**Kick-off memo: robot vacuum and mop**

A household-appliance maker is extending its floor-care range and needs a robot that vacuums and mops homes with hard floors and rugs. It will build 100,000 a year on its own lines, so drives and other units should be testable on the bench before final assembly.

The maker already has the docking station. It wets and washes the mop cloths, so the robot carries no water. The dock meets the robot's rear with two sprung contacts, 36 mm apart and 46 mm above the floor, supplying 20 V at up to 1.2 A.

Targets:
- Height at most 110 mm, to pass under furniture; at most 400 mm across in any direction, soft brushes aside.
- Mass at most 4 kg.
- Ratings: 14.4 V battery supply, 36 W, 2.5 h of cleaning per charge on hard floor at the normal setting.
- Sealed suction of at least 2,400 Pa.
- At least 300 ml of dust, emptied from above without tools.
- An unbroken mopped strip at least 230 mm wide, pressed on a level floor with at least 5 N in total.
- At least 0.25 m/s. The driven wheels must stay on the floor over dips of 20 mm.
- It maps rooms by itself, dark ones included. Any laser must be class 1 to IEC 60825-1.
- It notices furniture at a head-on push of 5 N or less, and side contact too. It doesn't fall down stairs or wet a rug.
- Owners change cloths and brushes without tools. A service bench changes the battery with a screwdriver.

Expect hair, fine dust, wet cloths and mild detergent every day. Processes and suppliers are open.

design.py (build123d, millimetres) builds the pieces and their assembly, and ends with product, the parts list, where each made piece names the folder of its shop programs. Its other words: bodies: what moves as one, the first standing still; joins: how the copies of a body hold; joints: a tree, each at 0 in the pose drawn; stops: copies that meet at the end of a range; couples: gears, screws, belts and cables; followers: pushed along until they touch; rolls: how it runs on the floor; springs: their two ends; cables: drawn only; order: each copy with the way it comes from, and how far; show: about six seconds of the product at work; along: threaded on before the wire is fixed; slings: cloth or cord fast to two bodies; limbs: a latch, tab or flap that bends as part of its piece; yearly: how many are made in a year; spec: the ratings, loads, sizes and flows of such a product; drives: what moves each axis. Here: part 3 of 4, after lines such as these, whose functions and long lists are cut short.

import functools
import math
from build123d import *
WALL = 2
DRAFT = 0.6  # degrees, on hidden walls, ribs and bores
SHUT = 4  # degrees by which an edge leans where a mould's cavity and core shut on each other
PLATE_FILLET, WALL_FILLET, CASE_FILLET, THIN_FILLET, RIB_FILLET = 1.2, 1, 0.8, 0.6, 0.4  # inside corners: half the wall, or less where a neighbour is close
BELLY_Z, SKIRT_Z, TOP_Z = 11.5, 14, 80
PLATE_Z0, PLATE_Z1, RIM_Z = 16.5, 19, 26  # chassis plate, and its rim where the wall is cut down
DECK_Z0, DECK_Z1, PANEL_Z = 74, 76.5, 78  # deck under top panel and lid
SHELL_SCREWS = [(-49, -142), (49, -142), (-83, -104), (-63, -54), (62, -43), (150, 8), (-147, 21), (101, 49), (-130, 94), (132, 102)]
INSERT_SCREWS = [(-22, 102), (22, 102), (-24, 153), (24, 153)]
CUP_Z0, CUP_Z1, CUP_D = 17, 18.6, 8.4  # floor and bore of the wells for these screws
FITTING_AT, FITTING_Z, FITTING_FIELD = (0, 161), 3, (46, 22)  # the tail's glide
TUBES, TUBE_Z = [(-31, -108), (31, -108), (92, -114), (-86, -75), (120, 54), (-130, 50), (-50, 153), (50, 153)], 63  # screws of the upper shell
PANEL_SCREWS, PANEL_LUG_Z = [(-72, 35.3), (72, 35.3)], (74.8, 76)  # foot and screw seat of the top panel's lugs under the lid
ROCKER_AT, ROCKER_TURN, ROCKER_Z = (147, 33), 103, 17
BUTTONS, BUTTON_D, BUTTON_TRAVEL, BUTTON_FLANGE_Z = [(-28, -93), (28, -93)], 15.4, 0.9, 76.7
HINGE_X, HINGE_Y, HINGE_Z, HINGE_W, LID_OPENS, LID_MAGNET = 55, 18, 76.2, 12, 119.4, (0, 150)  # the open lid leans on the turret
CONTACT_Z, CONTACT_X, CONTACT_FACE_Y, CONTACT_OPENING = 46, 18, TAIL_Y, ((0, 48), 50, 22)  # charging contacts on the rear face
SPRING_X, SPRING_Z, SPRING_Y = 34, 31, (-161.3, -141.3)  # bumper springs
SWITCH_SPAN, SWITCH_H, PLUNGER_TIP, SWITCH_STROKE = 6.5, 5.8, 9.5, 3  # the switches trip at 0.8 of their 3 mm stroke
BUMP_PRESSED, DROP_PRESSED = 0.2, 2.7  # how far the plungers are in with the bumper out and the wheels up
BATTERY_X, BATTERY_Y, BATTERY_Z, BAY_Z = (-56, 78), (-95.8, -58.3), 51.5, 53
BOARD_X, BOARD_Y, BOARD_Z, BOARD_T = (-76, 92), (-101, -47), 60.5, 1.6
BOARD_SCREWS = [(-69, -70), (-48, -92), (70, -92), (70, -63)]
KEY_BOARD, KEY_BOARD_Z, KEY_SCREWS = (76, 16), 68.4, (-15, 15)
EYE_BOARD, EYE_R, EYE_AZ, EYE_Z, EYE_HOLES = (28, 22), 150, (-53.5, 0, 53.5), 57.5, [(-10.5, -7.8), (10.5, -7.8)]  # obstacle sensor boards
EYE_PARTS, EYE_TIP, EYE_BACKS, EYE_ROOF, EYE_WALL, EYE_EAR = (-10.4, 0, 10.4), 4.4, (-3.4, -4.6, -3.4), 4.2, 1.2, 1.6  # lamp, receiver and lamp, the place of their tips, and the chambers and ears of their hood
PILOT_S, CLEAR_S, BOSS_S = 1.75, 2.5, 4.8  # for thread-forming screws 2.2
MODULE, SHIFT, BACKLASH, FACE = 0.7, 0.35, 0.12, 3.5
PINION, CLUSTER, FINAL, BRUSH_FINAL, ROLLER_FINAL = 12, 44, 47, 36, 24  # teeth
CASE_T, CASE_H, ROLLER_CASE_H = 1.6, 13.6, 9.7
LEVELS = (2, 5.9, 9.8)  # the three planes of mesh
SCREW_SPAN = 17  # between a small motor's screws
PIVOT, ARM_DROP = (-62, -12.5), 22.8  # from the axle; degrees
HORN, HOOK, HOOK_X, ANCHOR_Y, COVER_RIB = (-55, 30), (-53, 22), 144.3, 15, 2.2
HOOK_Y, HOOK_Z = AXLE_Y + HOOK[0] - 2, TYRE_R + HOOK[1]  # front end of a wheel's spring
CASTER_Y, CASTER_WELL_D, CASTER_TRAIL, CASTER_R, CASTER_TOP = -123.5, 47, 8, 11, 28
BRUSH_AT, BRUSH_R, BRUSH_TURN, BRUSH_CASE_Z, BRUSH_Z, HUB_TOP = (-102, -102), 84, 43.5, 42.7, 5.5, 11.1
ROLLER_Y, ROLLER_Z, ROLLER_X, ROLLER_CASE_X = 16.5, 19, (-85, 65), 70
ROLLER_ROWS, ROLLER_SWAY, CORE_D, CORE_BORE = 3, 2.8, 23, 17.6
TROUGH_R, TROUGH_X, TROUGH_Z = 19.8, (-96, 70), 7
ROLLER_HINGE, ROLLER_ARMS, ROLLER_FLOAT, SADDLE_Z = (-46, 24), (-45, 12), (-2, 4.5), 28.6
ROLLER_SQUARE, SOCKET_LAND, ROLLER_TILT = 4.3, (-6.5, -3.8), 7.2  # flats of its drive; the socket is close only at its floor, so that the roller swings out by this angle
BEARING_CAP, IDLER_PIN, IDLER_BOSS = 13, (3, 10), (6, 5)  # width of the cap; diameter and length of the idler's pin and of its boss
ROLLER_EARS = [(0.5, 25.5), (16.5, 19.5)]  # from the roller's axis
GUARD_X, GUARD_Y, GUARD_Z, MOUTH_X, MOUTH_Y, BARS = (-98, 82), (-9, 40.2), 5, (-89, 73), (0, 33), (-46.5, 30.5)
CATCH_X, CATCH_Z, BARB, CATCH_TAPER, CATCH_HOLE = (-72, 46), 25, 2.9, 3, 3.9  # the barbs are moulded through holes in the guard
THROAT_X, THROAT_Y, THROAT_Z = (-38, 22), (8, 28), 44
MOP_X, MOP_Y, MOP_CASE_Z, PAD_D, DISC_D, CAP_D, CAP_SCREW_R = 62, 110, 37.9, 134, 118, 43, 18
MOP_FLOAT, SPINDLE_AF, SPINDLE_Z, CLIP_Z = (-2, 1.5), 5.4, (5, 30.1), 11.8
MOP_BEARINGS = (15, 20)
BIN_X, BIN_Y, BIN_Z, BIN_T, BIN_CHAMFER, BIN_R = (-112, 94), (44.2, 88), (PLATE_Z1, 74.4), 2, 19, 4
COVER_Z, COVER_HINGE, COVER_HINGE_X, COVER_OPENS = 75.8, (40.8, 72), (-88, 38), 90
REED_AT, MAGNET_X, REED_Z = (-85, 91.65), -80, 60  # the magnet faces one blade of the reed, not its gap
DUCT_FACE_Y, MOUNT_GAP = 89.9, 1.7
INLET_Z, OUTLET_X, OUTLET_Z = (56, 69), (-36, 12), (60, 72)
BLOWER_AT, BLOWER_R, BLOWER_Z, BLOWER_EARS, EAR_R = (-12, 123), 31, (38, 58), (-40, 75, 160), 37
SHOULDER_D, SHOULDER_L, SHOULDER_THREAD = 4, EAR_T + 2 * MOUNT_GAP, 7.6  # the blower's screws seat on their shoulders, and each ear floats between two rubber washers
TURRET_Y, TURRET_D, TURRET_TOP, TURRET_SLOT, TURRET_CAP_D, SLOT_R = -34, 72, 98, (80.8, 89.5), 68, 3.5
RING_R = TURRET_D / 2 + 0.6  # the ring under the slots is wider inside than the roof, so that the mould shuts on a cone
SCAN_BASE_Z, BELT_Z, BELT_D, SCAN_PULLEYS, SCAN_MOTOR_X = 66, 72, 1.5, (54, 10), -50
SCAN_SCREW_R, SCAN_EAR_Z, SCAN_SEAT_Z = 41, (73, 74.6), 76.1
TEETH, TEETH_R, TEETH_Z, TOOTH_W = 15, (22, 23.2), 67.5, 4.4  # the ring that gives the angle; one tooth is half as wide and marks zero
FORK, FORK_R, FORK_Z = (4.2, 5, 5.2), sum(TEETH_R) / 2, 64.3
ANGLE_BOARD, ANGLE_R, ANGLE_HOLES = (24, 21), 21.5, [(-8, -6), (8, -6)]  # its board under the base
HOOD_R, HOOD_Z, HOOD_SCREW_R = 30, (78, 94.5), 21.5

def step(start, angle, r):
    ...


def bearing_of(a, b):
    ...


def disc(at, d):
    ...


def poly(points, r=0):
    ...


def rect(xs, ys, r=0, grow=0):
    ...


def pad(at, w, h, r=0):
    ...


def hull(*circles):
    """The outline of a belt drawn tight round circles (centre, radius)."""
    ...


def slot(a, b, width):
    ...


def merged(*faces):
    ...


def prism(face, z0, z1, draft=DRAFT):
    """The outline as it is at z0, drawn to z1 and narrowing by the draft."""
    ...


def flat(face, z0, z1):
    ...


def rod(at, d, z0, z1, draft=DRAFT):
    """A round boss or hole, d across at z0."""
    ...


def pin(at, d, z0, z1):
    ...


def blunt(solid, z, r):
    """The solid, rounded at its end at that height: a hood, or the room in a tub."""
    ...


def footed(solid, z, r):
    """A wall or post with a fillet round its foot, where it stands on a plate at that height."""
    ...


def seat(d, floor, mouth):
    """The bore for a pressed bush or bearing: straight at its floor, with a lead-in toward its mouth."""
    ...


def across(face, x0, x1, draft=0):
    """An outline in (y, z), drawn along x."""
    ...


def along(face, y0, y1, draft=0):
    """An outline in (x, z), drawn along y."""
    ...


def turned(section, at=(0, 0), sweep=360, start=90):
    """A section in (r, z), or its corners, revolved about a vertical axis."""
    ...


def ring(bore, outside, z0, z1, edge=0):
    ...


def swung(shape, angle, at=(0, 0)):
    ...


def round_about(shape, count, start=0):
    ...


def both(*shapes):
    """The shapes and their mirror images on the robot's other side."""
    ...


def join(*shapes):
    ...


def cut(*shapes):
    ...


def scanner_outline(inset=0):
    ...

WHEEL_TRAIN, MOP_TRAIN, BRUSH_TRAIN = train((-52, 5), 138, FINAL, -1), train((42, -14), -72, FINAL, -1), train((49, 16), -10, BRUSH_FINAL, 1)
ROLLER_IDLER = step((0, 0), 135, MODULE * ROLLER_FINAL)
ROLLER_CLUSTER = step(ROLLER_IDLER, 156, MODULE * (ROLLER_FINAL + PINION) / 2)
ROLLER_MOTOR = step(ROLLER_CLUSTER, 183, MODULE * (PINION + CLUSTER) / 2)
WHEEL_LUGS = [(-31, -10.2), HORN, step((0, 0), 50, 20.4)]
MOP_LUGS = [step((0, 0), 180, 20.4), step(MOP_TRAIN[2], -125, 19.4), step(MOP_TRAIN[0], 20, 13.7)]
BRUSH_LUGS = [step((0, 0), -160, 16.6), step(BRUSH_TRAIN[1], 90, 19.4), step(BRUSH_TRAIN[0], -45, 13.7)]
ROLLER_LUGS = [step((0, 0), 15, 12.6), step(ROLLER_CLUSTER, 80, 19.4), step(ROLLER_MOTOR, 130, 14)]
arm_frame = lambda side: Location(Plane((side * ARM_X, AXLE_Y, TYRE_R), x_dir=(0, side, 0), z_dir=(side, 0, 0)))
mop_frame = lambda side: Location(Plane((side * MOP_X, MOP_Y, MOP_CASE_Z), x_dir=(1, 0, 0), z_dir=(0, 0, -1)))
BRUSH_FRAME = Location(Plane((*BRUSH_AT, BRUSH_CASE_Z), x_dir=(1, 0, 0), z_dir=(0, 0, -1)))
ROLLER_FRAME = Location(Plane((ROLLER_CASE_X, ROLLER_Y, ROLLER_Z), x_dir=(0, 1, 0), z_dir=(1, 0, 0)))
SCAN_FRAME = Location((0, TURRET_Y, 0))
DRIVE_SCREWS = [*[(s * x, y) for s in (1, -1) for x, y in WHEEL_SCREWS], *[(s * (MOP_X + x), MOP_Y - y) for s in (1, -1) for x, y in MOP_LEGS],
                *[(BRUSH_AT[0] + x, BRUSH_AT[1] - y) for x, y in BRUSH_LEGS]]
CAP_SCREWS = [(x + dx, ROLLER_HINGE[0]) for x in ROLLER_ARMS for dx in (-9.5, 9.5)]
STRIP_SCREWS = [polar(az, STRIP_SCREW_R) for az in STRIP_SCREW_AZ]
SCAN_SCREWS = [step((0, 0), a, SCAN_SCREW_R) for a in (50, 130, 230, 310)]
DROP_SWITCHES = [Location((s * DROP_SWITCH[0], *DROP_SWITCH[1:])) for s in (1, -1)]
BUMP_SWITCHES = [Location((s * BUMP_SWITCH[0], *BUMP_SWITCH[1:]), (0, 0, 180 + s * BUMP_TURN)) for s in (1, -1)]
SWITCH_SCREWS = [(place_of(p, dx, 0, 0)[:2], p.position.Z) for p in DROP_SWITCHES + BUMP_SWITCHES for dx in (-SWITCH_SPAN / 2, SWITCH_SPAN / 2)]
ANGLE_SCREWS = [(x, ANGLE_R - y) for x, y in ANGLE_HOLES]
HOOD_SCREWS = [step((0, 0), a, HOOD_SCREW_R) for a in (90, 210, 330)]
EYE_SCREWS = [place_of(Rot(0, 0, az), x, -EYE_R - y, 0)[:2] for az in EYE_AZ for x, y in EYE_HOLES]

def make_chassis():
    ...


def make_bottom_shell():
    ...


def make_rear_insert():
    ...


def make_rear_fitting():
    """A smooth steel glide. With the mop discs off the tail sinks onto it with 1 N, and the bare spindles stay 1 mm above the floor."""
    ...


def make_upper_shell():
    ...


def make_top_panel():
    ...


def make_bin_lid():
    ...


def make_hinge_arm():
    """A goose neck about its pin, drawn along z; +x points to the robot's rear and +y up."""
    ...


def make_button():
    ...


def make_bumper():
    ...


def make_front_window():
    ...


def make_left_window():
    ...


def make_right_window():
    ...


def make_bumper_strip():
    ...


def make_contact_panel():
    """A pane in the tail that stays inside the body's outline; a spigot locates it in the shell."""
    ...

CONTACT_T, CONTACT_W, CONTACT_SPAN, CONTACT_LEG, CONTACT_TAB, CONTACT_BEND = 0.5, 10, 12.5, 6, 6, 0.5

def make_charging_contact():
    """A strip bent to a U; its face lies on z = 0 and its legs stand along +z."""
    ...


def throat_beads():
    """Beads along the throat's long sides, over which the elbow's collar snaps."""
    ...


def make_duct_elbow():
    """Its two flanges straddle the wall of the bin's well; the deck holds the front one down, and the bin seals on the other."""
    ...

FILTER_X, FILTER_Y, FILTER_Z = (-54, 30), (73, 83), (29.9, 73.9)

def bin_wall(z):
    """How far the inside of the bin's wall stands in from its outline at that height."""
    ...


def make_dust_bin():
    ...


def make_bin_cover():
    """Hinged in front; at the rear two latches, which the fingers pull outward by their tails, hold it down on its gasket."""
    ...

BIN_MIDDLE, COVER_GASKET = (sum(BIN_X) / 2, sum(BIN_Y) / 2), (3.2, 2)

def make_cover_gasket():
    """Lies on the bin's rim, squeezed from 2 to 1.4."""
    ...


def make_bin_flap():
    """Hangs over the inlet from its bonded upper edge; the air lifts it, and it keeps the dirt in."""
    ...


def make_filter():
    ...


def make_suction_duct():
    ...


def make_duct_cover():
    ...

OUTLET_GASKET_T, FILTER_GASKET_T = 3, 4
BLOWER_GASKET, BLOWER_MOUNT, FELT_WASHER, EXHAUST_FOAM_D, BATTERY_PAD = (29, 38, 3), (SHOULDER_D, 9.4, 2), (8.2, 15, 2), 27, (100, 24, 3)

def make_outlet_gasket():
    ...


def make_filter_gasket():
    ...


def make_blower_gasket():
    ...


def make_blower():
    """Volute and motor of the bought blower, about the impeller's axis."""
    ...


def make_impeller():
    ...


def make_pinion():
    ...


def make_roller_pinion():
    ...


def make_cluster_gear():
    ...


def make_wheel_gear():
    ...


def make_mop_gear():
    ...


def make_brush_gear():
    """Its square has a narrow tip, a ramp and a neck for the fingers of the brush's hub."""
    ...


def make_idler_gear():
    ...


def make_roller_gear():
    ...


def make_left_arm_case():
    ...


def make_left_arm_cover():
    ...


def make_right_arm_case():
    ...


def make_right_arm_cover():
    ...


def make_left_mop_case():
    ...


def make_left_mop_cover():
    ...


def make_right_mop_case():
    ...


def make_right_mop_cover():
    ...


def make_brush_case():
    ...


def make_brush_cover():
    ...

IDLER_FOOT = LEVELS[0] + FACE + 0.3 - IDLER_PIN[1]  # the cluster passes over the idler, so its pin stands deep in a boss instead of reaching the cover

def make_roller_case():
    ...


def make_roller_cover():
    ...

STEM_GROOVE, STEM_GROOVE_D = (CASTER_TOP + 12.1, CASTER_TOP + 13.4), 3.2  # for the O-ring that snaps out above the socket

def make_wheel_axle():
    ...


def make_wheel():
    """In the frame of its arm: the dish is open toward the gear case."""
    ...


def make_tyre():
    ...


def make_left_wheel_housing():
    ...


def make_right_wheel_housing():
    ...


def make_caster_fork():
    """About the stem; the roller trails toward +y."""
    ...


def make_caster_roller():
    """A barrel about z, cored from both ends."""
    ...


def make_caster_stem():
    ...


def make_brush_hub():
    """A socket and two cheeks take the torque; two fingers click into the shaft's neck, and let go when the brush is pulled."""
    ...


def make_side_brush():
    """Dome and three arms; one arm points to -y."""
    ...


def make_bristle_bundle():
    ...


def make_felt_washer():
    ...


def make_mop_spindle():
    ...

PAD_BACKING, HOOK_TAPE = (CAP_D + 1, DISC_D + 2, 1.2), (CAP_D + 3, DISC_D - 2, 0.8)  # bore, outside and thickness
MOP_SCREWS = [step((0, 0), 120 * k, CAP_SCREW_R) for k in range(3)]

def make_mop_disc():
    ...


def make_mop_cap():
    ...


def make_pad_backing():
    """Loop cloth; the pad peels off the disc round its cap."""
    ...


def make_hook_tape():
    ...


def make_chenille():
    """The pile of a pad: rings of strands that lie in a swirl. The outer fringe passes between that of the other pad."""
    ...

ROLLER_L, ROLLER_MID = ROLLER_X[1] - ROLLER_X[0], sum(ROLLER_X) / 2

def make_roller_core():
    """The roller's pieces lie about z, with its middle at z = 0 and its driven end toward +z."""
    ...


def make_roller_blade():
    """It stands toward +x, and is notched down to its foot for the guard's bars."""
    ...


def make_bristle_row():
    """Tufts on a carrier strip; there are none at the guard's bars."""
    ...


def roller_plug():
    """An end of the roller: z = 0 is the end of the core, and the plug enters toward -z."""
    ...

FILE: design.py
def make_roller_drive_end():
    (floor, land), socket = SOCKET_LAND, pad((0, 0), ROLLER_SQUARE + 0.3, ROLLER_SQUARE + 0.3, 0.3)
    with BuildPart() as plug:
        roller_plug()
        cut(rod((0, 0), CORE_BORE - 1.8, 1.5, -0.6, 12), rod((0, 0), CORE_BORE - 3.4, -8, -2.2, 1))
        join(rod((0, 0), 10.4, -2.2, -8))
        cut(prism(socket, floor - 0.3, land, -DRAFT), prism(socket, land, 0, -ROLLER_TILT - 2))
    return plug.part


def make_roller_idle_end():
    with BuildPart() as plug:
        roller_plug()
        cut(blunt(rod((0, 0), CORE_BORE - 3.4, -8, 0, 1), 0, CASE_FILLET))
        join(footed(rod((0, 0), 6.4, 0, -6.5), 0, CASE_FILLET))
        cut(pin((0, 0), 2.96, -5, 2))
    return plug.part


def trough_section(r):
    lean = (ROLLER_Z - TROUGH_Z) * math.tan(math.radians(1))
    arc = Edge.make_three_point_arc(*[step((ROLLER_Y, ROLLER_Z), a, r) for a in (1, 90, 179)])
    feet = [arc @ 1, (ROLLER_Y - r - lean, TROUGH_Z), (ROLLER_Y + r + lean, TROUGH_Z), arc @ 0]
    return Face(Wire([arc, *[Edge.make_line(a, b) for a, b in zip(feet, feet[1:])]]))


def trough_room():
    ends = prism(rect((TROUGH_X[0] + 1.7, TROUGH_X[1] - 1.7), (-20, 60)), TROUGH_Z, 50)
    room = (across(trough_section(TROUGH_R), *TROUGH_X) & ends).solid()
    return room.fillet(CASE_FILLET, [e for e in room.edges() if e.center().Z > TROUGH_Z + 1 and abs(e.tangent_at(0.5).X) < 0.1])


def throat():
    return prism(rect(THROAT_X, THROAT_Y, 2), THROAT_Z, 24, -DRAFT)


ARM_UNDER = (ROLLER_HINGE[1] - 3.5, TROUGH_Z + 7)  # an arm's underside steps down toward the trough
ARM_STEP = (-8.6, -8.6 + (ARM_UNDER[0] - ARM_UNDER[1]) * math.tan(math.radians(SHUT)))


def make_roller_housing():
    (hy, hz), outer = ROLLER_HINGE, TROUGH_R + 1.6
    ears = [(ROLLER_Y + y, ROLLER_Z + z) for y, z in ROLLER_EARS]
    arm = poly([(hy - 3.5, ARM_UNDER[0]), *zip(ARM_STEP, ARM_UNDER), (-4, ARM_UNDER[1]), (10, 37), (2, 37), (-26, hz + 3.3), (hy - 3.4, hz + 3.3)])
    with BuildPart() as housing:
        join(across(trough_section(outer), *TROUGH_X) & prism(rect((TROUGH_X[0], TROUGH_X[1] + 5), (-20, 60)), TROUGH_Z, 50))
        join(prism(rect(THROAT_X, THROAT_Y, 0.6, 1.6), THROAT_Z, 28, -DRAFT))
        fillet([e for e in housing.edges(Select.NEW) if e.center().Z < THROAT_Z - 1], CASE_FILLET)
        join(*[across(arm, x - 3, x + 3) & prism(rect((x - 1.75, x + 1.75), (-60, 20)), ARM_UNDER[1], 45) for x in ROLLER_ARMS])
        join(*[across(hull((p, 2.4), ((p[0], p[1] - 12), 2.55)), 62, TROUGH_X[1]) & prism(rect((62, 75), (-20, 60)), 28, 50) for p in ears])
        join(*[prism(rect((x - 4, x + 4), ys), TROUGH_Z, CATCH_Z) for x in CATCH_X for ys in ((-7.1, -3), (35, 38.4))])  # ledges for the guard's catches
        join(*throat_beads())
        cut(trough_room(), throat(), across(disc((ROLLER_Y, ROLLER_Z), 13.2), 66, 72), across(disc((ROLLER_Y + ROLLER_IDLER[0], ROLLER_Z + ROLLER_IDLER[1]), IDLER_BOSS[0] + 0.3), TROUGH_X[1] - IDLER_BOSS[1] - 0.3, 72),
            *[across(disc(p, PILOT_S), TROUGH_X[1], 63.4, DRAFT) for p in ears], *[across(disc(ROLLER_HINGE, 2.97), x - 3, x + 3) for x in ROLLER_ARMS])
        # the bearing cap slides up between two ribs, against a third
        ribs = [(dy, TROUGH_Z + 5.5) for dy in (-BEARING_CAP / 2 - 0.8, BEARING_CAP / 2 + 0.8)] + [(0, ROLLER_Z + BEARING_CAP / 2 + 0.1)]
        end_wall = Location((TROUGH_X[0] + 1.7, ROLLER_Y, TROUGH_Z), (0, DRAFT, 0)) * Location(Plane.YZ)
        rib = lambda y, z: footed(flat(poly([(y - 0.6, z), (y + 0.6, z), (y + 0.9, z + 32), (y - 0.9, z + 32)]), 0, 6.4), 0, RIB_FILLET)
        join(*[rib(dy, z - TROUGH_Z).moved(end_wall) & across(trough_section(TROUGH_R + 0.8), *TROUGH_X) for dy, z in ribs])
    return housing.part


def make_bearing_cap():
    """Carries the roller's bush, and stands on the guard; in the roller's frame, with its outer face on z = 0."""
    outline = lambda inset: rect((-BEARING_CAP / 2, BEARING_CAP / 2), (TROUGH_Z - ROLLER_Z, BEARING_CAP / 2), 2.2 - inset, -inset)
    with BuildPart() as cap:
        join(prism(outline(0), 0, 6.8))
        cut(prism((outline(1.6) & rect((-9, 9), (-20, -5.8))).faces()[0], 0, 5.2), rod((0, 0), 9.4, 0, 1.4, 1))
        cut(seat(6, 2.8, 6.8), pin((0, 0), 4, 0, 3))
    return cap.part


def make_pivot_cap():
    """Holds a pivot pin of the roller housing in its saddles."""
    with BuildPart() as cap:
        join(flat(pad((0, 0), 25, 8.4, 3), 0, 1.8), *[flat(pad((x, 0), 2.6, 2.9), ROLLER_HINGE[1] + 1.7 - SADDLE_Z, 0) for x in (-3.4, 3.4)])
        cut(*[pin((x, 0), CLEAR_S, 0, 2) for x in (-9.5, 9.5)])
    return cap.part


def catch_blank(x):
    """A catch of the guard tapers toward its barb."""
    return prism(rect((x - 3.9, x + 3.9), (-20, 60)), GUARD_Z + WALL, 30, CATCH_TAPER)


def make_roller_guard():
    top = GUARD_Z + WALL
    with BuildPart() as guard:
        join(flat(rect(GUARD_X, GUARD_Y, 5.2), GUARD_Z, top))
        chamfer(guard.faces().sort_by(Axis.Z)[0].edges(), 1)
        join(*[prism(slot((x, MOUTH_Y[0]), (x, MOUTH_Y[1] + 3), 3.6), GUARD_Z, GUARD_Z - 1, 40) for x in (MOUTH_X[0] - 4.5, MOUTH_X[1] + 4.5)])  # skids
        rim = prism(rect(GUARD_X, GUARD_Y, 5.2), top, 12.5) - blunt(prism(rect(GUARD_X, GUARD_Y, 1, -1.6), 12.5, top), top, RIB_FILLET)
        join(rim.cut(flat(rect((ROLLER_CASE_X - 1, 90), (-2, 32)), 0, 20), *[flat(rect((x - 4.8, x + 4.8), (-20, 60)), 0, 20) for x in CATCH_X]))
        for x in CATCH_X:  # the barbs' ramps let go when the guard is pulled by its bars
            for y, s in ((GUARD_Y[0], 1), (GUARD_Y[1], -1)):
                catch = poly([(y + s * u, z) for u, z in [(0, top), (1.5, top), (1.7, CATCH_Z - 0.15), (BARB, CATCH_Z + 0.65), (BARB, CATCH_Z + 1), (1.5, CATCH_Z + 3.8), (0.45, CATCH_Z + 3.8)]])
                join(across(catch, x - 4, x + 4) & catch_blank(x))
                cut(flat(rect((x - 3.9, x + 3.9), (y + s * 1.5, y + s * CATCH_HOLE)), 0, top))
        cut(*[flat(rect(xs, MOUTH_Y, 1.5), 0, 20) for xs in ((MOUTH_X[0], BARS[0] - 1.4), (BARS[0] + 1.4, BARS[1] - 1.4), (BARS[1] + 1.4, MOUTH_X[1]))], flat(rect(MOUTH_X, LIP_TONGUE, 0, 0.05), 0, GUARD_Z + 1))
    return guard.part


LIP_TONGUE = (34.3, 35.8)  # sits in a groove of the guard
LIP_SECTION = [(33.2, GUARD_Z), (LIP_TONGUE[0], GUARD_Z), (LIP_TONGUE[0], GUARD_Z + 1), (LIP_TONGUE[1], GUARD_Z + 1), (LIP_TONGUE[1], GUARD_Z), (37, GUARD_Z), (37, 3.8), (35.4, 3.4), (33.5, 0), (32.5, 0.3), (33.6, 3.4)]


def make_guard_lip():
    with BuildPart() as lip:
        join(across(poly(LIP_SECTION), *MOUTH_X))
    return lip.part


# ================================================================ scanner, about the turret's axis
def make_turret_guard():
    r, (low, high) = TURRET_D / 2, TURRET_SLOT
    with BuildPart() as guard:
        join(rod((0, 0), TURRET_D, high, TURRET_TOP, 2))
        fillet(guard.faces().sort_by(Axis.Z)[-1].edges(), 1)
        cut(blunt(rod((0, 0), TURRET_D - 4, high, TURRET_TOP - 2.4, 2), TURRET_TOP - 2.4, WALL_FILLET), pin((0, 0), TURRET_CAP_D + 0.2, TURRET_TOP - 0.5, TURRET_TOP))
        join(turned([(RING_R + 0.05, DECK_Z1), (r + 9, DECK_Z1), (r + 9, PANEL_Z - 0.1), (r + 1.9, PANEL_Z - 0.1), (r + 1.7, low), (RING_R, low)]))
        post = turned([(r - 1.8, DECK_Z1), (r + 1.5, DECK_Z1), (r + 1.4, low), (r, high), (r - 2, high)], sweep=20, start=260) & prism(rect((-2.6, 2.6), (-50, -20)), DECK_Z1, high)
        # the slots end round: each post is blended into the roof on the inside, and into the ring on the outside
        blend = lambda z, s: along(rect((-2.3 - SLOT_R, 2.3 + SLOT_R), (z, z + s * SLOT_R)).cut(*[disc((x, z + s * (SLOT_R + 0.05)), 2 * SLOT_R) for x in (-2.3 - SLOT_R, 2.3 + SLOT_R)]).faces()[0], -50, -20)
        blends = [blend(high, -1) & ring(TURRET_D - 3.8, TURRET_D, low, high), blend(low, 1) & turned([(RING_R, low), (r + 1.3, low), (r, high)])]
        join(*[s for part in (post, *blends) for s in round_about(part, 3)], *[pin(p, 7, SCAN_EAR_Z[1], DECK_Z1) for p in SCAN_SCREWS])
        cut(*[s for p in SCAN_SCREWS for s in (pin(p, 4.6, SCAN_SEAT_Z, PANEL_Z), pin(p, CLEAR_S, 70, PANEL_Z))])
    return guard.part


def make_turret_cap():
    with BuildPart() as cap:
        Cylinder(TURRET_CAP_D / 2, 0.5, align=(Align.CENTER, Align.CENTER, Align.MIN))
    return cap.part


def make_scanner_base():
    """Hangs by four ears in the deck, from above."""
    z, motor = SCAN_BASE_Z, (SCAN_MOTOR_X, 0)
    with BuildPart() as base:
        join(blunt(prism(scanner_outline(), SCAN_EAR_Z[1], z, 1), z, CASE_FILLET + 1.7), *[flat(slot(p, (0, 0), 7.4), *SCAN_EAR_Z) for p in SCAN_SCREWS])
        cut(blunt(prism(scanner_outline(1.7), SCAN_EAR_Z[1], z + 1.8, 1), z + 1.8, CASE_FILLET))
        join(footed(rod((0, 0), 22.6, z + 1.8, 70, 3), z + 1.8, CASE_FILLET), rod((0, 0), 19.96, 70, 77, 0.6))  # the bearing 6804 is bonded on this spigot
        # track of the rotor's teeth, window of the fork, and bosses for its board
        join(*[s for p in ANGLE_SCREWS for s in (pin(p, BOSS_S, FORK_Z, z), pin(p, BOSS_S, z + 1.8, 69.3))])
        cut(ring(2 * TEETH_R[0] - 1.2, 2 * TEETH_R[1] + 1.4, TEETH_Z - 0.4, z + 2), flat(pad((0, FORK_R), FORK[0] + 0.6, FORK[1] + 0.6), 60, 70), *[rod(p, PILOT_S + 0.05, FORK_Z, 70) for p in ANGLE_SCREWS])
        cut(rod((0, 0), 16.8, 77, z + 1.8, 1), pin((0, 0), 8, 60, 70), pin(motor, 6.1, 60, 70), *[pin((SCAN_MOTOR_X, y), 2.2, 60, 70) for y in (-SCREW_SPAN / 2, SCREW_SPAN / 2)], *[pin(p, CLEAR_S, 70, 80) for p in SCAN_SCREWS])
    return base.part


LASER_SCREWS = [(-20.5, 4), (20.5, 4)]


def make_scanner_rotor():
    floor, rim = SCAN_PULLEYS[0] / 2 - BELT_D / 2, HOOD_Z[0]
    outside = [(floor + 2, 69.8), (floor + 2, 70.6), (floor, BELT_Z - 0.65), (floor, BELT_Z + 0.65), (floor + 2, 73.6), (HOOD_R - 0.1, 76.6), (HOOD_R, rim)]
    with BuildPart() as rotor:
        join(turned([*outside, (HOOD_R - 1.8, rim), (HOOD_R - 1.9, 77), (floor - 1.6, 73.2), (floor - 1.7, 71.4), (17.8, 71.4), (17.7, 78.6), (14.4, 78.6), (14.4, 77), (16.02, 77), (16.09, 69.8)]))
        join(*[rod(p, BOSS_S, 71.4, 91.2) for p in HOOD_SCREWS], *[rod(p, BOSS_S, 71.4, 78.6) for p in LASER_SCREWS])
        join(*[swung(flat(rect(TEETH_R, (-TOOTH_W / 2, TOOTH_W / 2 if k else 0)), TEETH_Z, 69.8), 90 + 360 * k / TEETH) for k in range(TEETH)])
        cut(*[rod(p, PILOT_S + 0.05, 91.2, 82) for p in HOOD_SCREWS], *[rod(p, PILOT_S, 78.6, 71.4) for p in LASER_SCREWS])
    return rotor.part


def hood_eyes():
    return [along(disc((x, 85.2), d), 20, 45) for x, d in ((-11, 6), (11, 8))]


def make_scanner_hood():
    z0, z1 = HOOD_Z
    with BuildPart() as hood:
        join(rod((0, 0), 2 * HOOD_R, z0, z1, 1))
        fillet(hood.faces().sort_by(Axis.Z)[-1].edges(), 2)
        cut(blunt(rod((0, 0), 2 * HOOD_R - 3.2, z0, z1 - 1.6, 1), z1 - 1.6, CASE_FILLET))
        join(*[pin(p, 7.4, 91.2, z1 - 1) for p in HOOD_SCREWS])
        cut(*[s for p in HOOD_SCREWS for s in (pin(p, 4.8, 92.4, z1), pin(p, CLEAR_S, 90, z1))], *hood_eyes())
    return hood.part


def make_scanner_pulley():
    floor = SCAN_PULLEYS[1] / 2 - BELT_D / 2
    with BuildPart() as pulley:
        join(turned([(0.98, 69.8), (floor + 1.8, 69.8), (floor + 1.8, 70.7), (floor, BELT_Z - 0.65), (floor, BELT_Z + 0.65), (floor + 1.8, 73.3), (floor + 1.8, 74.2), (0.98, 74.2)]))
    return pulley.part


def make_scanner_belt():
    span = hull(((0, 0), SCAN_PULLEYS[0] / 2), ((SCAN_MOTOR_X, 0), SCAN_PULLEYS[1] / 2)).outer_wire()
    with BuildPart() as belt:
        with BuildSketch(Plane(span @ 0, z_dir=span % 0)):
            Circle(BELT_D / 2)
        sweep(path=span)
    return belt.part


def make_laser_module():
    with BuildPart() as module:
        join(flat(rect((-17, 17), (-4, 15), 1), 79.8, 90.6), flat(rect((-23.4, 23.4), (-4, 10), 2), 78.6, 79.8), pin((0, 0), 15, 77.6, 78.6), along(disc((-11, 85.2), 5.6), 15, 24), along(disc((11, 85.2), 7.6), 15, 23))
        cut(*[pin(p, CLEAR_S, 78, 80) for p in LASER_SCREWS])
    return module.part


# ================================================================ boards
def board(outline, holes, d):
    with BuildPart() as bare:
        extrude(outline, BOARD_T)
        cut(*[pin(p, d, 0, BOARD_T) for p in holes])
    return bare.part


def make_main_board():
    return board(rect(BOARD_X, BOARD_Y, 3), BOARD_SCREWS, CLEAR_S)


def make_button_board():
    return board(pad((0, 0), *KEY_BOARD, 2), [(x, 0) for x in KEY_SCREWS], CLEAR_S)


def make_sensor_board():
    return board(pad((0, 0), *EYE_BOARD, 2), EYE_HOLES, CLEAR_S)


def hood_cells(wall, front):
    """The chamber and the tube of each lamp and of the receiver, grown by a wall."""
    return [merged(rect((x - 2.35 - wall, x + 2.35 + wall), (back - wall, EYE_TIP + 0.4 + wall)), rect((x - 1.5 - wall, x + 1.5 + wall), (EYE_TIP, front))) for x, back in zip(EYE_PARTS, EYE_BACKS)]


def hood_blank():
    outline = merged(rect((EYE_PARTS[0], EYE_PARTS[-1]), (EYE_BACKS[0] - EYE_WALL, EYE_TIP + 0.4 + EYE_WALL)), *hood_cells(EYE_WALL, EYE_BOARD[1] / 2))
    return prism(outline, 0, EYE_ROOF + 1.2, SHUT)


def hood_notch():
    return flat(rect((-2.1, 2.1), (EYE_BACKS[1] - 1.5, EYE_BACKS[1] + 0.5)), 0, 0.7)  # over the socket's solder tails


def make_sensor_hood():
    """On its board: each lamp and the receiver has a chamber and a tube of its own, too narrow for what the window mirrors back."""
    front = EYE_BOARD[1] / 2
    bays = [rect((a + 2.35 + EYE_WALL, b - 2.35 - EYE_WALL), (-front, front)) for a, b in zip(EYE_PARTS, EYE_PARTS[1:])]
    with BuildPart() as hood:
        join(hood_blank())
        cut(*[blunt(prism(room, 0, EYE_ROOF), EYE_ROOF, THIN_FILLET) for room in bays])
        join(*[flat(slot(p, (p[0], EYE_BACKS[0] - 1), 5.4), 0, EYE_EAR) for p in EYE_HOLES])
        cut(*[blunt(prism(room, 0, EYE_ROOF), EYE_ROOF, THIN_FILLET) for room in hood_cells(0, front + 1)], hood_notch(), *[pin(p, CLEAR_S, 0, EYE_EAR) for p in EYE_HOLES])
    return hood.part


def make_angle_board():
    return board(pad((0, 0), *ANGLE_BOARD, 2), ANGLE_HOLES, CLEAR_S)


# ================================================================ bought parts and springs, to their sizes
def screw(d, length, head, high, pointed):
    """A pan head with a cross recess; the shank points to -z."""
    tip = [(0, -length), (0.1 * d, -length), (d / 2, 0.8 * d - length)] if pointed else [(0, -length), (0.38 * d, -length), (d / 2, 0.12 * d - length)]
    with BuildPart() as piece:
        join(turned([*tip, (d / 2, 0), (head / 2, 0), (head / 2, 0.55 * high), (0.33 * head, high), (0, high)]))
        cut(*[flat(pad((0, 0), w, h), 0.45 * high, high) for w, h in ((0.5 * head, 0.12 * head), (0.12 * head, 0.5 * head))])
    return piece.part


def make_blower_screw():
    with BuildPart() as piece:
        join(screw(2.9, SHOULDER_L + SHOULDER_THREAD, 7.5, 2.4, True), pin((0, 0), SHOULDER_D, 0, -SHOULDER_L))
    return piece.part


def tube(bore, outside, length, edge=0):
    with BuildPart() as piece:
        join(ring(bore, outside, 0, length, edge))
    return piece.part


def mop_bearing():
    """6701: the inner ring with its row of balls, and the outer ring with its groove."""
    balls = lambda gap: turned([(6, 0), (7 + gap, 0), (7 + gap, 1.2), (7.8 + gap, 2), (7 + gap, 2.8), (7 + gap, 4), (6, 4)])
    with BuildPart() as inner:
        join(balls(0))
    with BuildPart() as outer:
        join(ring(13, 18, 0, 4, 0.2))
        cut(balls(0.06))
    return inner.part, outer.part


def dowel(d, length):
    with BuildPart() as piece:
        Cylinder(d / 2, length, align=(Align.CENTER, Align.CENTER, Align.MIN))
        chamfer(piece.edges().filter_by(GeomType.CIRCLE), min(0.1 * d, 0.2))
    return piece.part


def e_clip(groove, outside, thickness):
    with BuildPart() as clip:
        join(ring(groove, outside, 0, thickness))
        cut(flat(poly([(0, -0.42 * groove), (0.45 * groove, -0.42 * groove), (outside, -0.6 * groove), (outside, 0.6 * groove), (0.45 * groove, 0.42 * groove), (0, 0.42 * groove)]), 0, 1))
    return clip.part


def o_ring(bore, cord):
    with BuildPart() as piece:
        Torus((bore + cord) / 2, cord / 2)
    return piece.part


def motor_can(d, length, boss, boss_h, shaft, span, thread, encoder=0, tags=2.5):
    """The face lies on z = 0 and the can toward -z."""
    with BuildPart() as motor:
        join(pin((0, 0), d, 2.5 - length, 0))
        fillet(motor.faces().sort_by(Axis.Z)[-1].edges(), 0.8)
        join(pin((0, 0), d - 1, -length, 2.5 - length), pin((0, 0), boss, 0, boss_h), pin((0, 0), boss, -length - 1.5, -length), *[flat(pad((x, 0), 0.4, 2.4), -length - tags, -length) for x in (-d / 3, d / 3)])
        if encoder:  # board with two Hall sensors, and the magnet disc under its cap
            join(pin((0, 0), d - 1.4, -length - 3, -length - 1.5), pin((0, 0), 14, -length - encoder, -length - 3))
        cut(pin((0, 0), shaft + 0.04, -3, boss_h), *[pin((x, 0), thread, -3.2, 0) for x in (-span / 2, span / 2)])
    return motor.part


def motor_shaft(d, length):
    with BuildPart() as shaft:
        join(pin((0, 0), d, -2.9, length))
        chamfer(shaft.edges().group_by(Axis.Z)[-1], 0.2)
    return shaft.part


PLUNGER_AT = (-1, SWITCH_H / 2)


def make_microswitch():
    """Subminiature, 12.8 x 6.5 x 5.8; it lies on z = 0 with the plunger toward +y."""
    with BuildPart() as case:
        join(flat(rect((-6.4, 6.4), (-1.5, 5), 0.4), 0, SWITCH_H), *[flat(pad((x, -3.25), 0.5, 3.5), 2.3, 3.5) for x in (-5.08, 0, 5.08)])
        cut(*[pin((s * SWITCH_SPAN / 2, 0), 2.35, 0, 6) for s in (-1, 1)], along(disc(PLUNGER_AT, 1.7), 0.5, 5))
    return case.part


def make_plunger():
    with BuildPart() as plunger:
        join(along(disc(PLUNGER_AT, 1.6), 3.5, PLUNGER_TIP))
    return plunger.part


def make_scanner_fork():
    with BuildPart() as fork:
        Box(*FORK, align=(Align.CENTER, Align.CENTER, Align.MIN))
        cut(flat(pad((0, 0), 6, 2), FORK[2] - 3.7, FORK[2]))
    return fork.part


def make_tact_switch():
    with BuildPart() as body:
        join(flat(pad((0, 0), 6, 6), 0, 3.5), *[flat(pad((0, y), 9, 0.7), 0, 0.3) for y in (-2.25, 2.25)])
        cut(pin((0, 0), 3.7, 1.4, 3.5))
    return body.part

def make_rocker_switch():
    """21 x 15 for a cut-out of 19.2 x 13; the rim seats on z = 0."""
    with BuildPart() as housing:
        join(flat(pad((0, 0), 21, 15, 1), 0, 2), flat(pad((0, 0), 19, 12.8), -12.5, 0), *[flat(pad((x, 0), 0.8, 4.8), -20, -12.5) for x in (-3.5, 3.5)],
             *both(along(poly([(9.5, -1.85), (10.2, -1.85), (9.5, -7)]), -3, 3)))
        cut(flat(pad((0, 0), 16.4, 10.6), -4, 2), along(disc((0, 1), 1.6), -6.4, 6.4))
    return housing.part


def make_rocker():
    with BuildPart() as rocker:
        join(along(poly([(-7, -1), (7, -1), (7, 2.2), (0, 2.8), (-7, 4.6)]), -5, 5), along(disc((0, 1), 1.5), -6.2, 6.2))
    return rocker.part


def make_battery():
    with BuildPart() as pack:
        join(across(rect(BATTERY_Y, (SKIRT_Z, BATTERY_Z), 8), *BATTERY_X))
        fillet(pack.edges().group_by(Axis.X)[0] + pack.edges().group_by(Axis.X)[-1], 1.5)
        cut(across(pad((-79, 28), 12, 8.6), BATTERY_X[1] - 2, BATTERY_X[1]))  # its keyed socket
    return pack.part


def make_cliff_sensor():
    with BuildPart() as sensor:
        join(flat(pad((0, 0), 24.1, 6.3, 1), SKIRT_Z, 27), flat(pad((0, 0), 20.9, 5.3, 2.6), BELLY_Z + 0.3, SKIRT_Z))
        cut(flat(pad((0, 0), 1.4, 6), BELLY_Z, BELLY_Z + 1.2), *both(flat(rect((4, 6.8), (-2, 2)), 22, 27)))
        join(*both(along(poly([(5.1, 22), (5.9, 22), (5.9, 28.85), (6.4, 28.85), (5.7, 30.6), (5.1, 30.6)]), -1.4, 1.4)))  # clips through the roof of its pocket
    return sensor.part


def make_carpet_sensor():
    with BuildPart() as sensor:
        join(turned([(0, 13.6), (5, 13.6), (5, SKIRT_Z), (6.76, SKIRT_Z), (6.76, 23.4), (6.2, 24), (0, 24)]))
    return sensor.part


def make_speaker():
    with BuildPart() as speaker:
        join(turned([(0, -5), (6.75, -5), (6.75, -3.1), (11.4, -3.1), (11.8, -1.1), (14, -1.1), (14, 0), (12, 0), (5, -1.8), (0, -1)]))
    return speaker.part


def block(w, d, h):
    with BuildPart() as piece:
        Box(w, d, h, align=(Align.CENTER, Align.CENTER, Align.MIN))
    return piece.part


# wire, outside, active coils, free length, fitted length, ends
WHEEL_SPRING = (0.7, 6, 40, 38, ANCHOR_Y + 1.85 - HOOK_Y, "hooks")
MOP_SPRING = (0.6, 8.4, 4, 14, 22.5 - CLIP_Z - 0.7, "closed")
BUMPER_SPRING = (0.45, 6, 9, 24.5, SPRING_Y[1] - SPRING_Y[0], "closed")


def coil(spring):
    wire, outside, _, _, fitted, _ = spring
    return tube(outside - 2 * wire, outside, fitted)


def make_wheel_spring():
    wire, outside, _, _, fitted, _ = WHEEL_SPRING
    r = (outside - wire) / 2
    loop = Solid.make_torus(r, wire / 2, Plane((0, 0, r), x_dir=(1, 0, 0), z_dir=(0, 1, 0)), major_angle=270) + across(disc((0, 2 * r), wire), 0, r)
    with BuildPart() as spring:
        join(ring(outside - 2 * wire, outside, 2 * r, fitted - 2 * r), loop, loop.mirror(Plane.XY.offset(fitted / 2)))
        add(pin((0, 0), 2 * outside, 0, fitted), mode=Mode.INTERSECT)
    return spring.part


def make_mop_spring():
    return coil(MOP_SPRING)


def make_bumper_spring():
    return coil(BUMPER_SPRING)


# ================================================================ where the pieces stand
SIDES, DOWN = (1, -1), Rot(180, 0, 0)
MOP_TURNS = (0, -86.25)  # the fringes of the two pads interleave
flipped = lambda points, side: [(side * x, y) for x, y in points]
spot = lambda at, z, turn=0: Location((*at, z), (0, 0, turn))
from_below = lambda places, z: [spot(p, z) * DOWN for p in places]

# The five three-stage drives: name, frame, axes, lugs, teeth and angle of the output wheel
DRIVES = [*[(name + " wheel", arm_frame(s), flipped(WHEEL_TRAIN, s), flipped(WHEEL_LUGS, s), FINAL, 0) for name, s in zip(("left", "right"), SIDES)],
          *[(name + " mop", mop_frame(s), flipped(MOP_TRAIN, s), flipped(MOP_LUGS, s), FINAL, -turn) for name, s, turn in zip(("left", "right"), SIDES, MOP_TURNS)],
          ("side brush", BRUSH_FRAME, BRUSH_TRAIN, BRUSH_LUGS, BRUSH_FINAL, -BRUSH_TURN)]


def in_mesh(at, angle, teeth, other_at, other_teeth):
    """The angle at which a gear stands in mesh with a given one."""
    line = bearing_of(at, other_at)
    return line + 180 - (180 - (line - angle) * teeth) / other_teeth


def gear_places(drive):
    """Motor, pinion, first cluster, second cluster and output wheel of a drive."""
    _, frame, (motor, first, second, output), _, final, angle = drive
    second_angle = in_mesh(output, angle, final, second, PINION)
    first_angle = in_mesh(second, second_angle, CLUSTER, first, PINION)
    return [frame * p for p in (spot(motor, 0, bearing_of(motor, first) + 90), spot(motor, LEVELS[0] - 0.1, in_mesh(first, first_angle, CLUSTER, motor, PINION)),
                                spot(first, LEVELS[0], first_angle), spot(second, LEVELS[1], second_angle), spot(output, 0, angle))]


MOTORS, PINIONS, FIRSTS, SECONDS, OUTPUTS = zip(*map(gear_places, DRIVES))
IDLER_ANGLE = in_mesh((0, 0), 0, ROLLER_FINAL, ROLLER_IDLER, ROLLER_FINAL)
CLUSTER_ANGLE = in_mesh(ROLLER_IDLER, IDLER_ANGLE, ROLLER_FINAL, ROLLER_CLUSTER, PINION)
ROLLER_MOTOR_AT = ROLLER_FRAME * spot(ROLLER_MOTOR, 0, bearing_of(ROLLER_MOTOR, ROLLER_CLUSTER) + 90)
on_roller = lambda x, turn=0: ROLLER_FRAME * spot((0, 0), x - ROLLER_CASE_X, turn)
ROW_TURNS = [72 + 360 * k / ROLLER_ROWS for k in range(ROLLER_ROWS)]
MOPS = [spot((s * MOP_X, MOP_Y), 0, turn) for s, turn in zip(SIDES, MOP_TURNS)]
BRUSH, CASTER, SCAN_MOTOR = spot(BRUSH_AT, 0, BRUSH_TURN), spot((0, CASTER_Y), 0), SCAN_FRAME * spot((SCAN_MOTOR_X, 0), SCAN_BASE_Z, 90)
ROCKER = spot(ROCKER_AT, ROCKER_Z, ROCKER_TURN) * DOWN
FLAP = Location((sum(THROAT_X) / 2, BIN_Y[0] + bin_wall(sum(INLET_Z) / 2), sum(INLET_Z) / 2), (0.52 - 90, 0, 0))
TO_REAR, TO_LEFT = Rot(-90, 0, 0), Location(Plane.YZ)  # turn a piece's z toward +y or +x

if __name__ == "__main__":
    screw_22x65, screw_22x95, screw_22x13 = (screw(2.2, length, 4.2, 1.8, True) for length in (6.5, 9.5, 13))
    screw_29x95, screw_m2, screw_m25 = screw(2.9, 9.5, 5.5, 2.4, True), screw(2, 4, 4, 1.6, False), screw(2.5, 4, 5, 2.1, False)
    pinion_gear, cluster, gear_pin, shaft = make_pinion(), make_cluster_gear(), dowel(2, 16), motor_shaft(2, 8)
    wheel_motor, mop_motor = motor_can(24.4, 30.8, 6.2, 1.5, 2, SCREW_SPAN, 2, encoder=6.5), motor_can(24.4, 30.8, 6.2, 1.5, 2, SCREW_SPAN, 2)
    wheel_gear, axle, wheel, tyre, wheel_bush, wheel_spring = make_wheel_gear(), make_wheel_axle(), make_wheel(), make_tyre(), tube(5, 9, 5, 0.3), make_wheel_spring()
    mop_gear, spindle, mop_disc, mop_cap, backing, chenille = make_mop_gear(), make_mop_spindle(), make_mop_disc(), make_mop_cap(), make_pad_backing(), make_chenille()
    microswitch, plunger, cliff_sensor, (inner_ring, outer_ring) = make_microswitch(), make_plunger(), make_cliff_sensor(), mop_bearing()
    bundle, bristles, blade = make_bristle_bundle(), make_bristle_row(), make_roller_blade()
    hinge_arm, button, contact, pivot_cap, sensor_board, sensor_hood = make_hinge_arm(), make_button(), make_charging_contact(), make_pivot_cap(), make_sensor_board(), make_sensor_hood()
    assembly = Compound(children=[
        Location() * make_chassis(),  # Chassis-1
        Location() * make_bottom_shell(),  # Bottom shell-1
        Location() * make_rear_insert(),  # Rear insert-1
        spot(FITTING_AT, FITTING_Z) * make_rear_fitting(),  # Rear fitting-1
        *[p * screw_29x95 for p in from_below(SHELL_SCREWS + INSERT_SCREWS, CUP_Z0)],  # Shell screw
        Location() * make_upper_shell(),  # Upper shell-1
        *[p * screw_29x95 for p in from_below(TUBES, TUBE_Z - WALL)],  # Tube screw
        Location() * make_top_panel(),  # Top panel-1
        *[spot(p, PANEL_LUG_Z[1]) * screw_22x65 for p in PANEL_SCREWS],  # Panel screw
        Location() * make_bin_lid(),  # Bin lid-1
        *[spot(LID_MAGNET, z) * dowel(6, 2) for z in (DECK_Z1 + 0.2, DECK_Z1 - 2)],  # Lid magnet
        *[Location((s * HINGE_X, HINGE_Y, HINGE_Z)) * TO_LEFT * hinge_arm for s in SIDES],  # Hinge arm
        *[spot(p, 0) * button for p in BUTTONS],  # Button
        spot((0, BUTTONS[0][1]), KEY_BOARD_Z) * make_button_board(),  # Button board-1
        *[spot(p, KEY_BOARD_Z + BOARD_T) * make_tact_switch() for p in BUTTONS],  # Tact switch
        *[spot(p, KEY_BOARD_Z + BOARD_T + 2.7) * dowel(3.5, 2.3) for p in BUTTONS],  # Tact stem
        *[Rot(0, 0, az) * spot((0, -EYE_R), EYE_Z) * DOWN * sensor_board for az in EYE_AZ],  # Sensor board
        *[Rot(0, 0, az) * spot((0, -EYE_R), EYE_Z - BOARD_T) * DOWN * sensor_hood for az in EYE_AZ],  # Sensor hood
        *[p * screw_22x95 for p in from_below(EYE_SCREWS, EYE_Z - BOARD_T - EYE_EAR)],  # Sensor screw
        *[p * screw_22x65 for p in from_below([(x, BUTTONS[0][1]) for x in KEY_SCREWS], KEY_BOARD_Z)],  # Small board screw
        Location() * make_contact_panel(),  # Contact panel-1
        *[Location((s * CONTACT_X, CONTACT_FACE_Y + CONTACT_T, CONTACT_Z)) * Rot(90, 0, 0) * contact for s in SIDES],  # Charging contact
        *[spot((s * 6, CONTACT_FACE_Y - 3.8), CONTACT_Z) * block(6, 4, 7) for s in SIDES],  # Dock receiver
        Location() * make_bumper(),  # Bumper-1
        Location() * make_front_window(),  # Front window-1
        Location() * make_left_window(),  # Left window-1
        Location() * make_right_window(),  # Right window-1
        Location() * make_bumper_strip(),  # Bumper strip-1
        *[p * screw_22x65 for p in from_below(STRIP_SCREWS, BELLY_Z + 1)],  # Strip screw
        *[Location((s * SPRING_X, SPRING_Y[0], SPRING_Z)) * TO_REAR * make_bumper_spring() for s in SIDES],  # Bumper spring
        *[p * microswitch for p in DROP_SWITCHES + BUMP_SWITCHES],  # Microswitch
        *[p * Pos(0, -pressed, 0) * plunger for places, pressed in ((DROP_SWITCHES, DROP_PRESSED), (BUMP_SWITCHES, BUMP_PRESSED)) for p in places],  # Switch plunger
        *[spot(p, z + SWITCH_H) * screw_22x13 for p, z in SWITCH_SCREWS],  # Switch screw
        # scanner
        SCAN_FRAME * make_turret_guard(),  # Turret guard-1
        SCAN_FRAME * spot((0, 0), TURRET_TOP - 0.5) * make_turret_cap(),  # Turret cap-1
        SCAN_FRAME * make_scanner_base(),  # Scanner base-1
        *[SCAN_FRAME * spot(p, SCAN_SEAT_Z) * screw_22x95 for p in SCAN_SCREWS],  # Scanner screw
        SCAN_FRAME * spot((0, 0), SCAN_BASE_Z + 1.8) * dowel(16, 8),  # Scanner link-1
        SCAN_FRAME * spot((0, ANGLE_R), FORK_Z) * DOWN * make_angle_board(),  # Angle board-1
        SCAN_FRAME * spot((0, FORK_R), FORK_Z) * make_scanner_fork(),  # Scanner fork-1
        *[SCAN_FRAME * p * screw_22x65 for p in from_below(ANGLE_SCREWS, FORK_Z - BOARD_T)],  # Angle board screw
        SCAN_FRAME * spot((0, 0), 70) * tube(20, 23.8, 7),  # Scanner bearing inner-1
        SCAN_FRAME * spot((0, 0), 70) * tube(23.9, 32, 7, 0.3),  # Scanner bearing outer-1
        SCAN_FRAME * make_scanner_rotor(),  # Scanner rotor-1
        SCAN_FRAME * make_laser_module(),  # Laser module-1
        SCAN_FRAME * make_scanner_hood(),  # Scanner hood-1
        *[SCAN_FRAME * p * screw_22x65 for p in [spot(p, 79.8) for p in LASER_SCREWS] + [spot(p, 92.4) for p in HOOD_SCREWS]],  # Rotor screw
        SCAN_MOTOR * motor_can(24.4, 12.3, 6, 1.2, 2, SCREW_SPAN, 2),  # Scanner motor-1
        SCAN_MOTOR * shaft,  # Scanner motor shaft-1
        *[SCAN_MOTOR * spot((s * SCREW_SPAN / 2, 0), 1.8) * screw_m2 for s in SIDES],  # Scanner motor screw
        SCAN_FRAME * spot((SCAN_MOTOR_X, 0), 0) * make_scanner_pulley(),  # Scanner pulley-1
        SCAN_FRAME * spot((0, 0), BELT_Z) * make_scanner_belt(),  # Scanner belt-1
        # gearing of the wheels, the mops and the side brush
        arm_frame(1) * make_left_arm_case(),  # Left arm case-1
        arm_frame(-1) * make_right_arm_case(),  # Right arm case-1
        arm_frame(1) * make_left_arm_cover(),  # Left arm cover-1
        arm_frame(-1) * make_right_arm_cover(),  # Right arm cover-1
        mop_frame(1) * make_left_mop_case(),  # Left mop case-1
        mop_frame(-1) * make_right_mop_case(),  # Right mop case-1
        mop_frame(1) * make_left_mop_cover(),  # Left mop cover-1
        mop_frame(-1) * make_right_mop_cover(),  # Right mop cover-1
        BRUSH_FRAME * make_brush_case(),  # Brush case-1
        BRUSH_FRAME * make_brush_cover(),  # Brush cover-1
        *[p * wheel_motor for p in MOTORS[:2]],  # Wheel motor
        *[p * shaft for p in MOTORS[:2]],  # Wheel motor shaft
        *[p * mop_motor for p in MOTORS[2:4]],  # Mop motor
        *[p * shaft for p in MOTORS[2:4]],  # Mop motor shaft
        MOTORS[4] * motor_can(32, 19.5, 6.2, 1.5, 2, SCREW_SPAN, 2),  # Brush motor-1
        MOTORS[4] * shaft,  # Brush motor shaft-1
        *[p * spot((s * SCREW_SPAN / 2, 0), CASE_T) * screw_m2 for p in MOTORS for s in SIDES],  # Motor screw
        *[p * pinion_gear for p in PINIONS],  # Pinion
        *[p * cluster for p in [*FIRSTS, ROLLER_FRAME * spot(ROLLER_CLUSTER, LEVELS[1] + FACE, CLUSTER_ANGLE) * DOWN]],  # First cluster
        *[p * cluster for p in SECONDS],  # Second cluster
        *[frame * spot(p, -0.4) * gear_pin for _, frame, axes, *_ in DRIVES for p in axes[1:3]],  # Gear pin
        *[frame * spot(p, CASE_H + CASE_T) * screw_22x65 for _, frame, _, lugs, *_ in DRIVES for p in lugs],  # Case screw
        *[p * screw_29x95 for p in from_below(DRIVE_SCREWS, PLATE_Z0)],  # Drive screw
        # wheels and caster
        *[p * wheel_gear for p in OUTPUTS[:2]],  # Wheel gear
        *[p * axle for p in OUTPUTS[:2]],  # Wheel axle
        *[p * wheel for p in OUTPUTS[:2]],  # Wheel
        *[p * tyre for p in OUTPUTS[:2]],  # Tyre
        *[arm_frame(s) * spot((0, 0), z) * wheel_bush for s in SIDES for z in (-10, CASE_T - 5)],  # Wheel bush
        Location() * make_left_wheel_housing(),  # Left wheel housing-1
        Location() * make_right_wheel_housing(),  # Right wheel housing-1
        *[arm_frame(s) * spot((s * PIVOT[0], PIVOT[1]), -16.2) * dowel(3, 36) for s in SIDES],  # Arm pin
        *[Location((s * HOOK_X, HOOK_Y, HOOK_Z)) * TO_REAR * wheel_spring for s in SIDES],  # Wheel spring
        CASTER * make_caster_fork(),  # Caster fork-1
        CASTER * make_caster_stem(),  # Caster stem-1
        CASTER * spot((0, 0), sum(STEM_GROOVE) / 2) * o_ring(STEM_GROOVE_D, 0.8),  # Caster ring-1
        CASTER * Location((0, CASTER_TRAIL, CASTER_R)) * TO_LEFT * make_caster_roller(),  # Caster roller-1
        CASTER * Location((-15, CASTER_TRAIL, CASTER_R)) * TO_LEFT * dowel(2, 30),  # Caster pin-1
        # mops and side brush
        *[p * mop_gear for p in OUTPUTS[2:4]],  # Mop gear
        *[p * spot((0, 0), z) * inner_ring for p in MOPS for z in MOP_BEARINGS],  # Mop bearing inner
        *[p * spot((0, 0), z) * outer_ring for p in MOPS for z in MOP_BEARINGS],  # Mop bearing outer
        *[p * spindle for p in MOPS],  # Mop spindle
        *[p * spot((0, 0), CLIP_Z) * e_clip(5, 11, 0.7) for p in MOPS],  # Mop clip
        *[p * spot((0, 0), CLIP_Z + 0.7) * make_mop_spring() for p in MOPS],  # Mop spring
        *[p * mop_disc for p in MOPS],  # Mop disc
        *[p * spot((0, 0), 3) * dowel(8, 2) for p in MOPS],  # Mop magnet
        *[p * mop_cap for p in MOPS],  # Mop cap
        *[p * q * screw_22x65 for p in MOPS for q in from_below(MOP_SCREWS, 3)],  # Mop cap screw
        *[p * spot((0, 0), 4 + PAD_BACKING[2]) * make_hook_tape() for p in MOPS],  # Hook tape
        *[p * spot((0, 0), 4) * backing for p in MOPS],  # Pad backing
        *[p * chenille for p in MOPS],  # Chenille
        OUTPUTS[4] * make_brush_gear(),  # Brush gear-1
        spot(BRUSH_AT, 17) * tube(8, 12, 8, 0.3),  # Brush bush-1
        spot(BRUSH_AT, HUB_TOP) * make_felt_washer(),  # Felt washer-1
        BRUSH * make_side_brush(),  # Side brush-1
        BRUSH * make_brush_hub(),  # Brush hub-1
        *[BRUSH * Rot(0, 0, 120 * k) * bundle for k in range(3)],  # Bristle bundle
        # roller
        Location() * make_roller_housing(),  # Roller housing-1
        *[Location((x - 6, *ROLLER_HINGE)) * TO_LEFT * dowel(3, 12) for x in ROLLER_ARMS],  # Housing pin
        *[spot((x, ROLLER_HINGE[0]), SADDLE_Z) * pivot_cap for x in ROLLER_ARMS],  # Pivot cap
        *[spot(p, SADDLE_Z + 1.8) * screw_22x65 for p in CAP_SCREWS],  # Pivot cap screw
        ROLLER_FRAME * make_roller_case(),  # Roller case-1
        ROLLER_FRAME * make_roller_cover(),  # Roller cover-1
        *[ROLLER_FRAME * p * screw_22x65 for p in [spot(p, ROLLER_CASE_H + CASE_T) for p in ROLLER_LUGS] + [spot(p, CASE_T) for p in ROLLER_EARS]],  # Roller case screw
        ROLLER_MOTOR_AT * motor_can(27.7, 37.8, 10, 2, 2.3, 16, 2.5, tags=5),  # Roller motor-1
        ROLLER_MOTOR_AT * motor_shaft(2.3, 12),  # Roller motor shaft-1
        *[ROLLER_MOTOR_AT * spot((s * 8, 0), CASE_T - 0.2) * screw_m25 for s in SIDES],  # Roller motor screw
        ROLLER_FRAME * spot(ROLLER_MOTOR, LEVELS[1] - 0.35, in_mesh(ROLLER_CLUSTER, CLUSTER_ANGLE, CLUSTER, ROLLER_MOTOR, PINION)) * make_roller_pinion(),  # Roller pinion-1
        ROLLER_FRAME * spot(ROLLER_CLUSTER, -0.4) * dowel(2, 12),  # Cluster pin-1
        ROLLER_FRAME * spot(ROLLER_IDLER, IDLER_FOOT) * dowel(*IDLER_PIN),  # Idler pin-1
        ROLLER_FRAME * spot(ROLLER_IDLER, LEVELS[0], IDLER_ANGLE) * make_idler_gear(),  # Idler gear-1
        ROLLER_FRAME * make_roller_gear(),  # Roller gear-1
        ROLLER_FRAME * spot((0, 0), CASE_T - 6) * tube(6, 10, 6, 0.3),  # Drive bush-1
        on_roller(ROLLER_MID, ROW_TURNS[0]) * make_roller_core(),  # Roller core-1
        *[on_roller(ROLLER_MID, turn - 60) * blade for turn in ROW_TURNS],  # Roller blade
        *[on_roller(ROLLER_MID, turn) * bristles for turn in ROW_TURNS],  # Bristle row
        on_roller(ROLLER_X[1]) * make_roller_drive_end(),  # Roller drive end-1
        on_roller(ROLLER_X[0]) * DOWN * make_roller_idle_end(),  # Roller idle end-1
        on_roller(ROLLER_X[0] - 7) * dowel(3, 12),  # Roller pin-1
        on_roller(TROUGH_X[0] + 2.1) * make_bearing_cap(),  # Bearing cap-1
        on_roller(TROUGH_X[0] + 4.9) * tube(3, 6, 4, 0.2),  # Cap bush-1
        Location() * make_roller_guard(),  # Roller guard-1
        Location() * make_guard_lip(),  # Guard lip-1
        # air path
        Location() * make_duct_elbow(),  # Duct elbow-1
        Location() * make_dust_bin(),  # Dust bin-1
        Location() * make_bin_cover(),  # Bin cover-1
        *[Location((x - 6, *COVER_HINGE)) * TO_LEFT * dowel(2, 12) for x in COVER_HINGE_X],  # Cover pin
        spot(BIN_MIDDLE, COVER_Z - COVER_GASKET[1]) * make_cover_gasket(),  # Cover gasket-1
        FLAP * make_bin_flap(),  # Bin flap-1
        Location() * make_filter(),  # Filter-1
        Location((sum(FILTER_X) / 2, FILTER_Y[1], sum(FILTER_Z) / 2)) * TO_REAR * make_filter_gasket(),  # Filter gasket-1
        Location((MAGNET_X, BIN_Y[1] - bin_wall(REED_Z - 3) - 2, REED_Z)) * TO_REAR * dowel(6, 2),  # Bin magnet-1
        spot(REED_AT, REED_Z - 1.5) * block(14, 3, 3),  # Bin sensor-1
        Location() * make_suction_duct(),  # Suction duct-1
        Location() * make_duct_cover(),  # Duct cover-1
        Location((sum(OUTLET_X) / 2, DUCT_FACE_Y + 0.05 - OUTLET_GASKET_T, sum(OUTLET_Z) / 2)) * TO_REAR * make_outlet_gasket(),  # Outlet gasket-1
        spot(BLOWER_AT, OUTLET_Z[0] - BLOWER_GASKET[2]) * make_blower_gasket(),  # Blower gasket-1
        spot(BLOWER_AT, 0) * make_blower(),  # Blower-1
        spot(BLOWER_AT, 0) * make_impeller(),  # Impeller-1
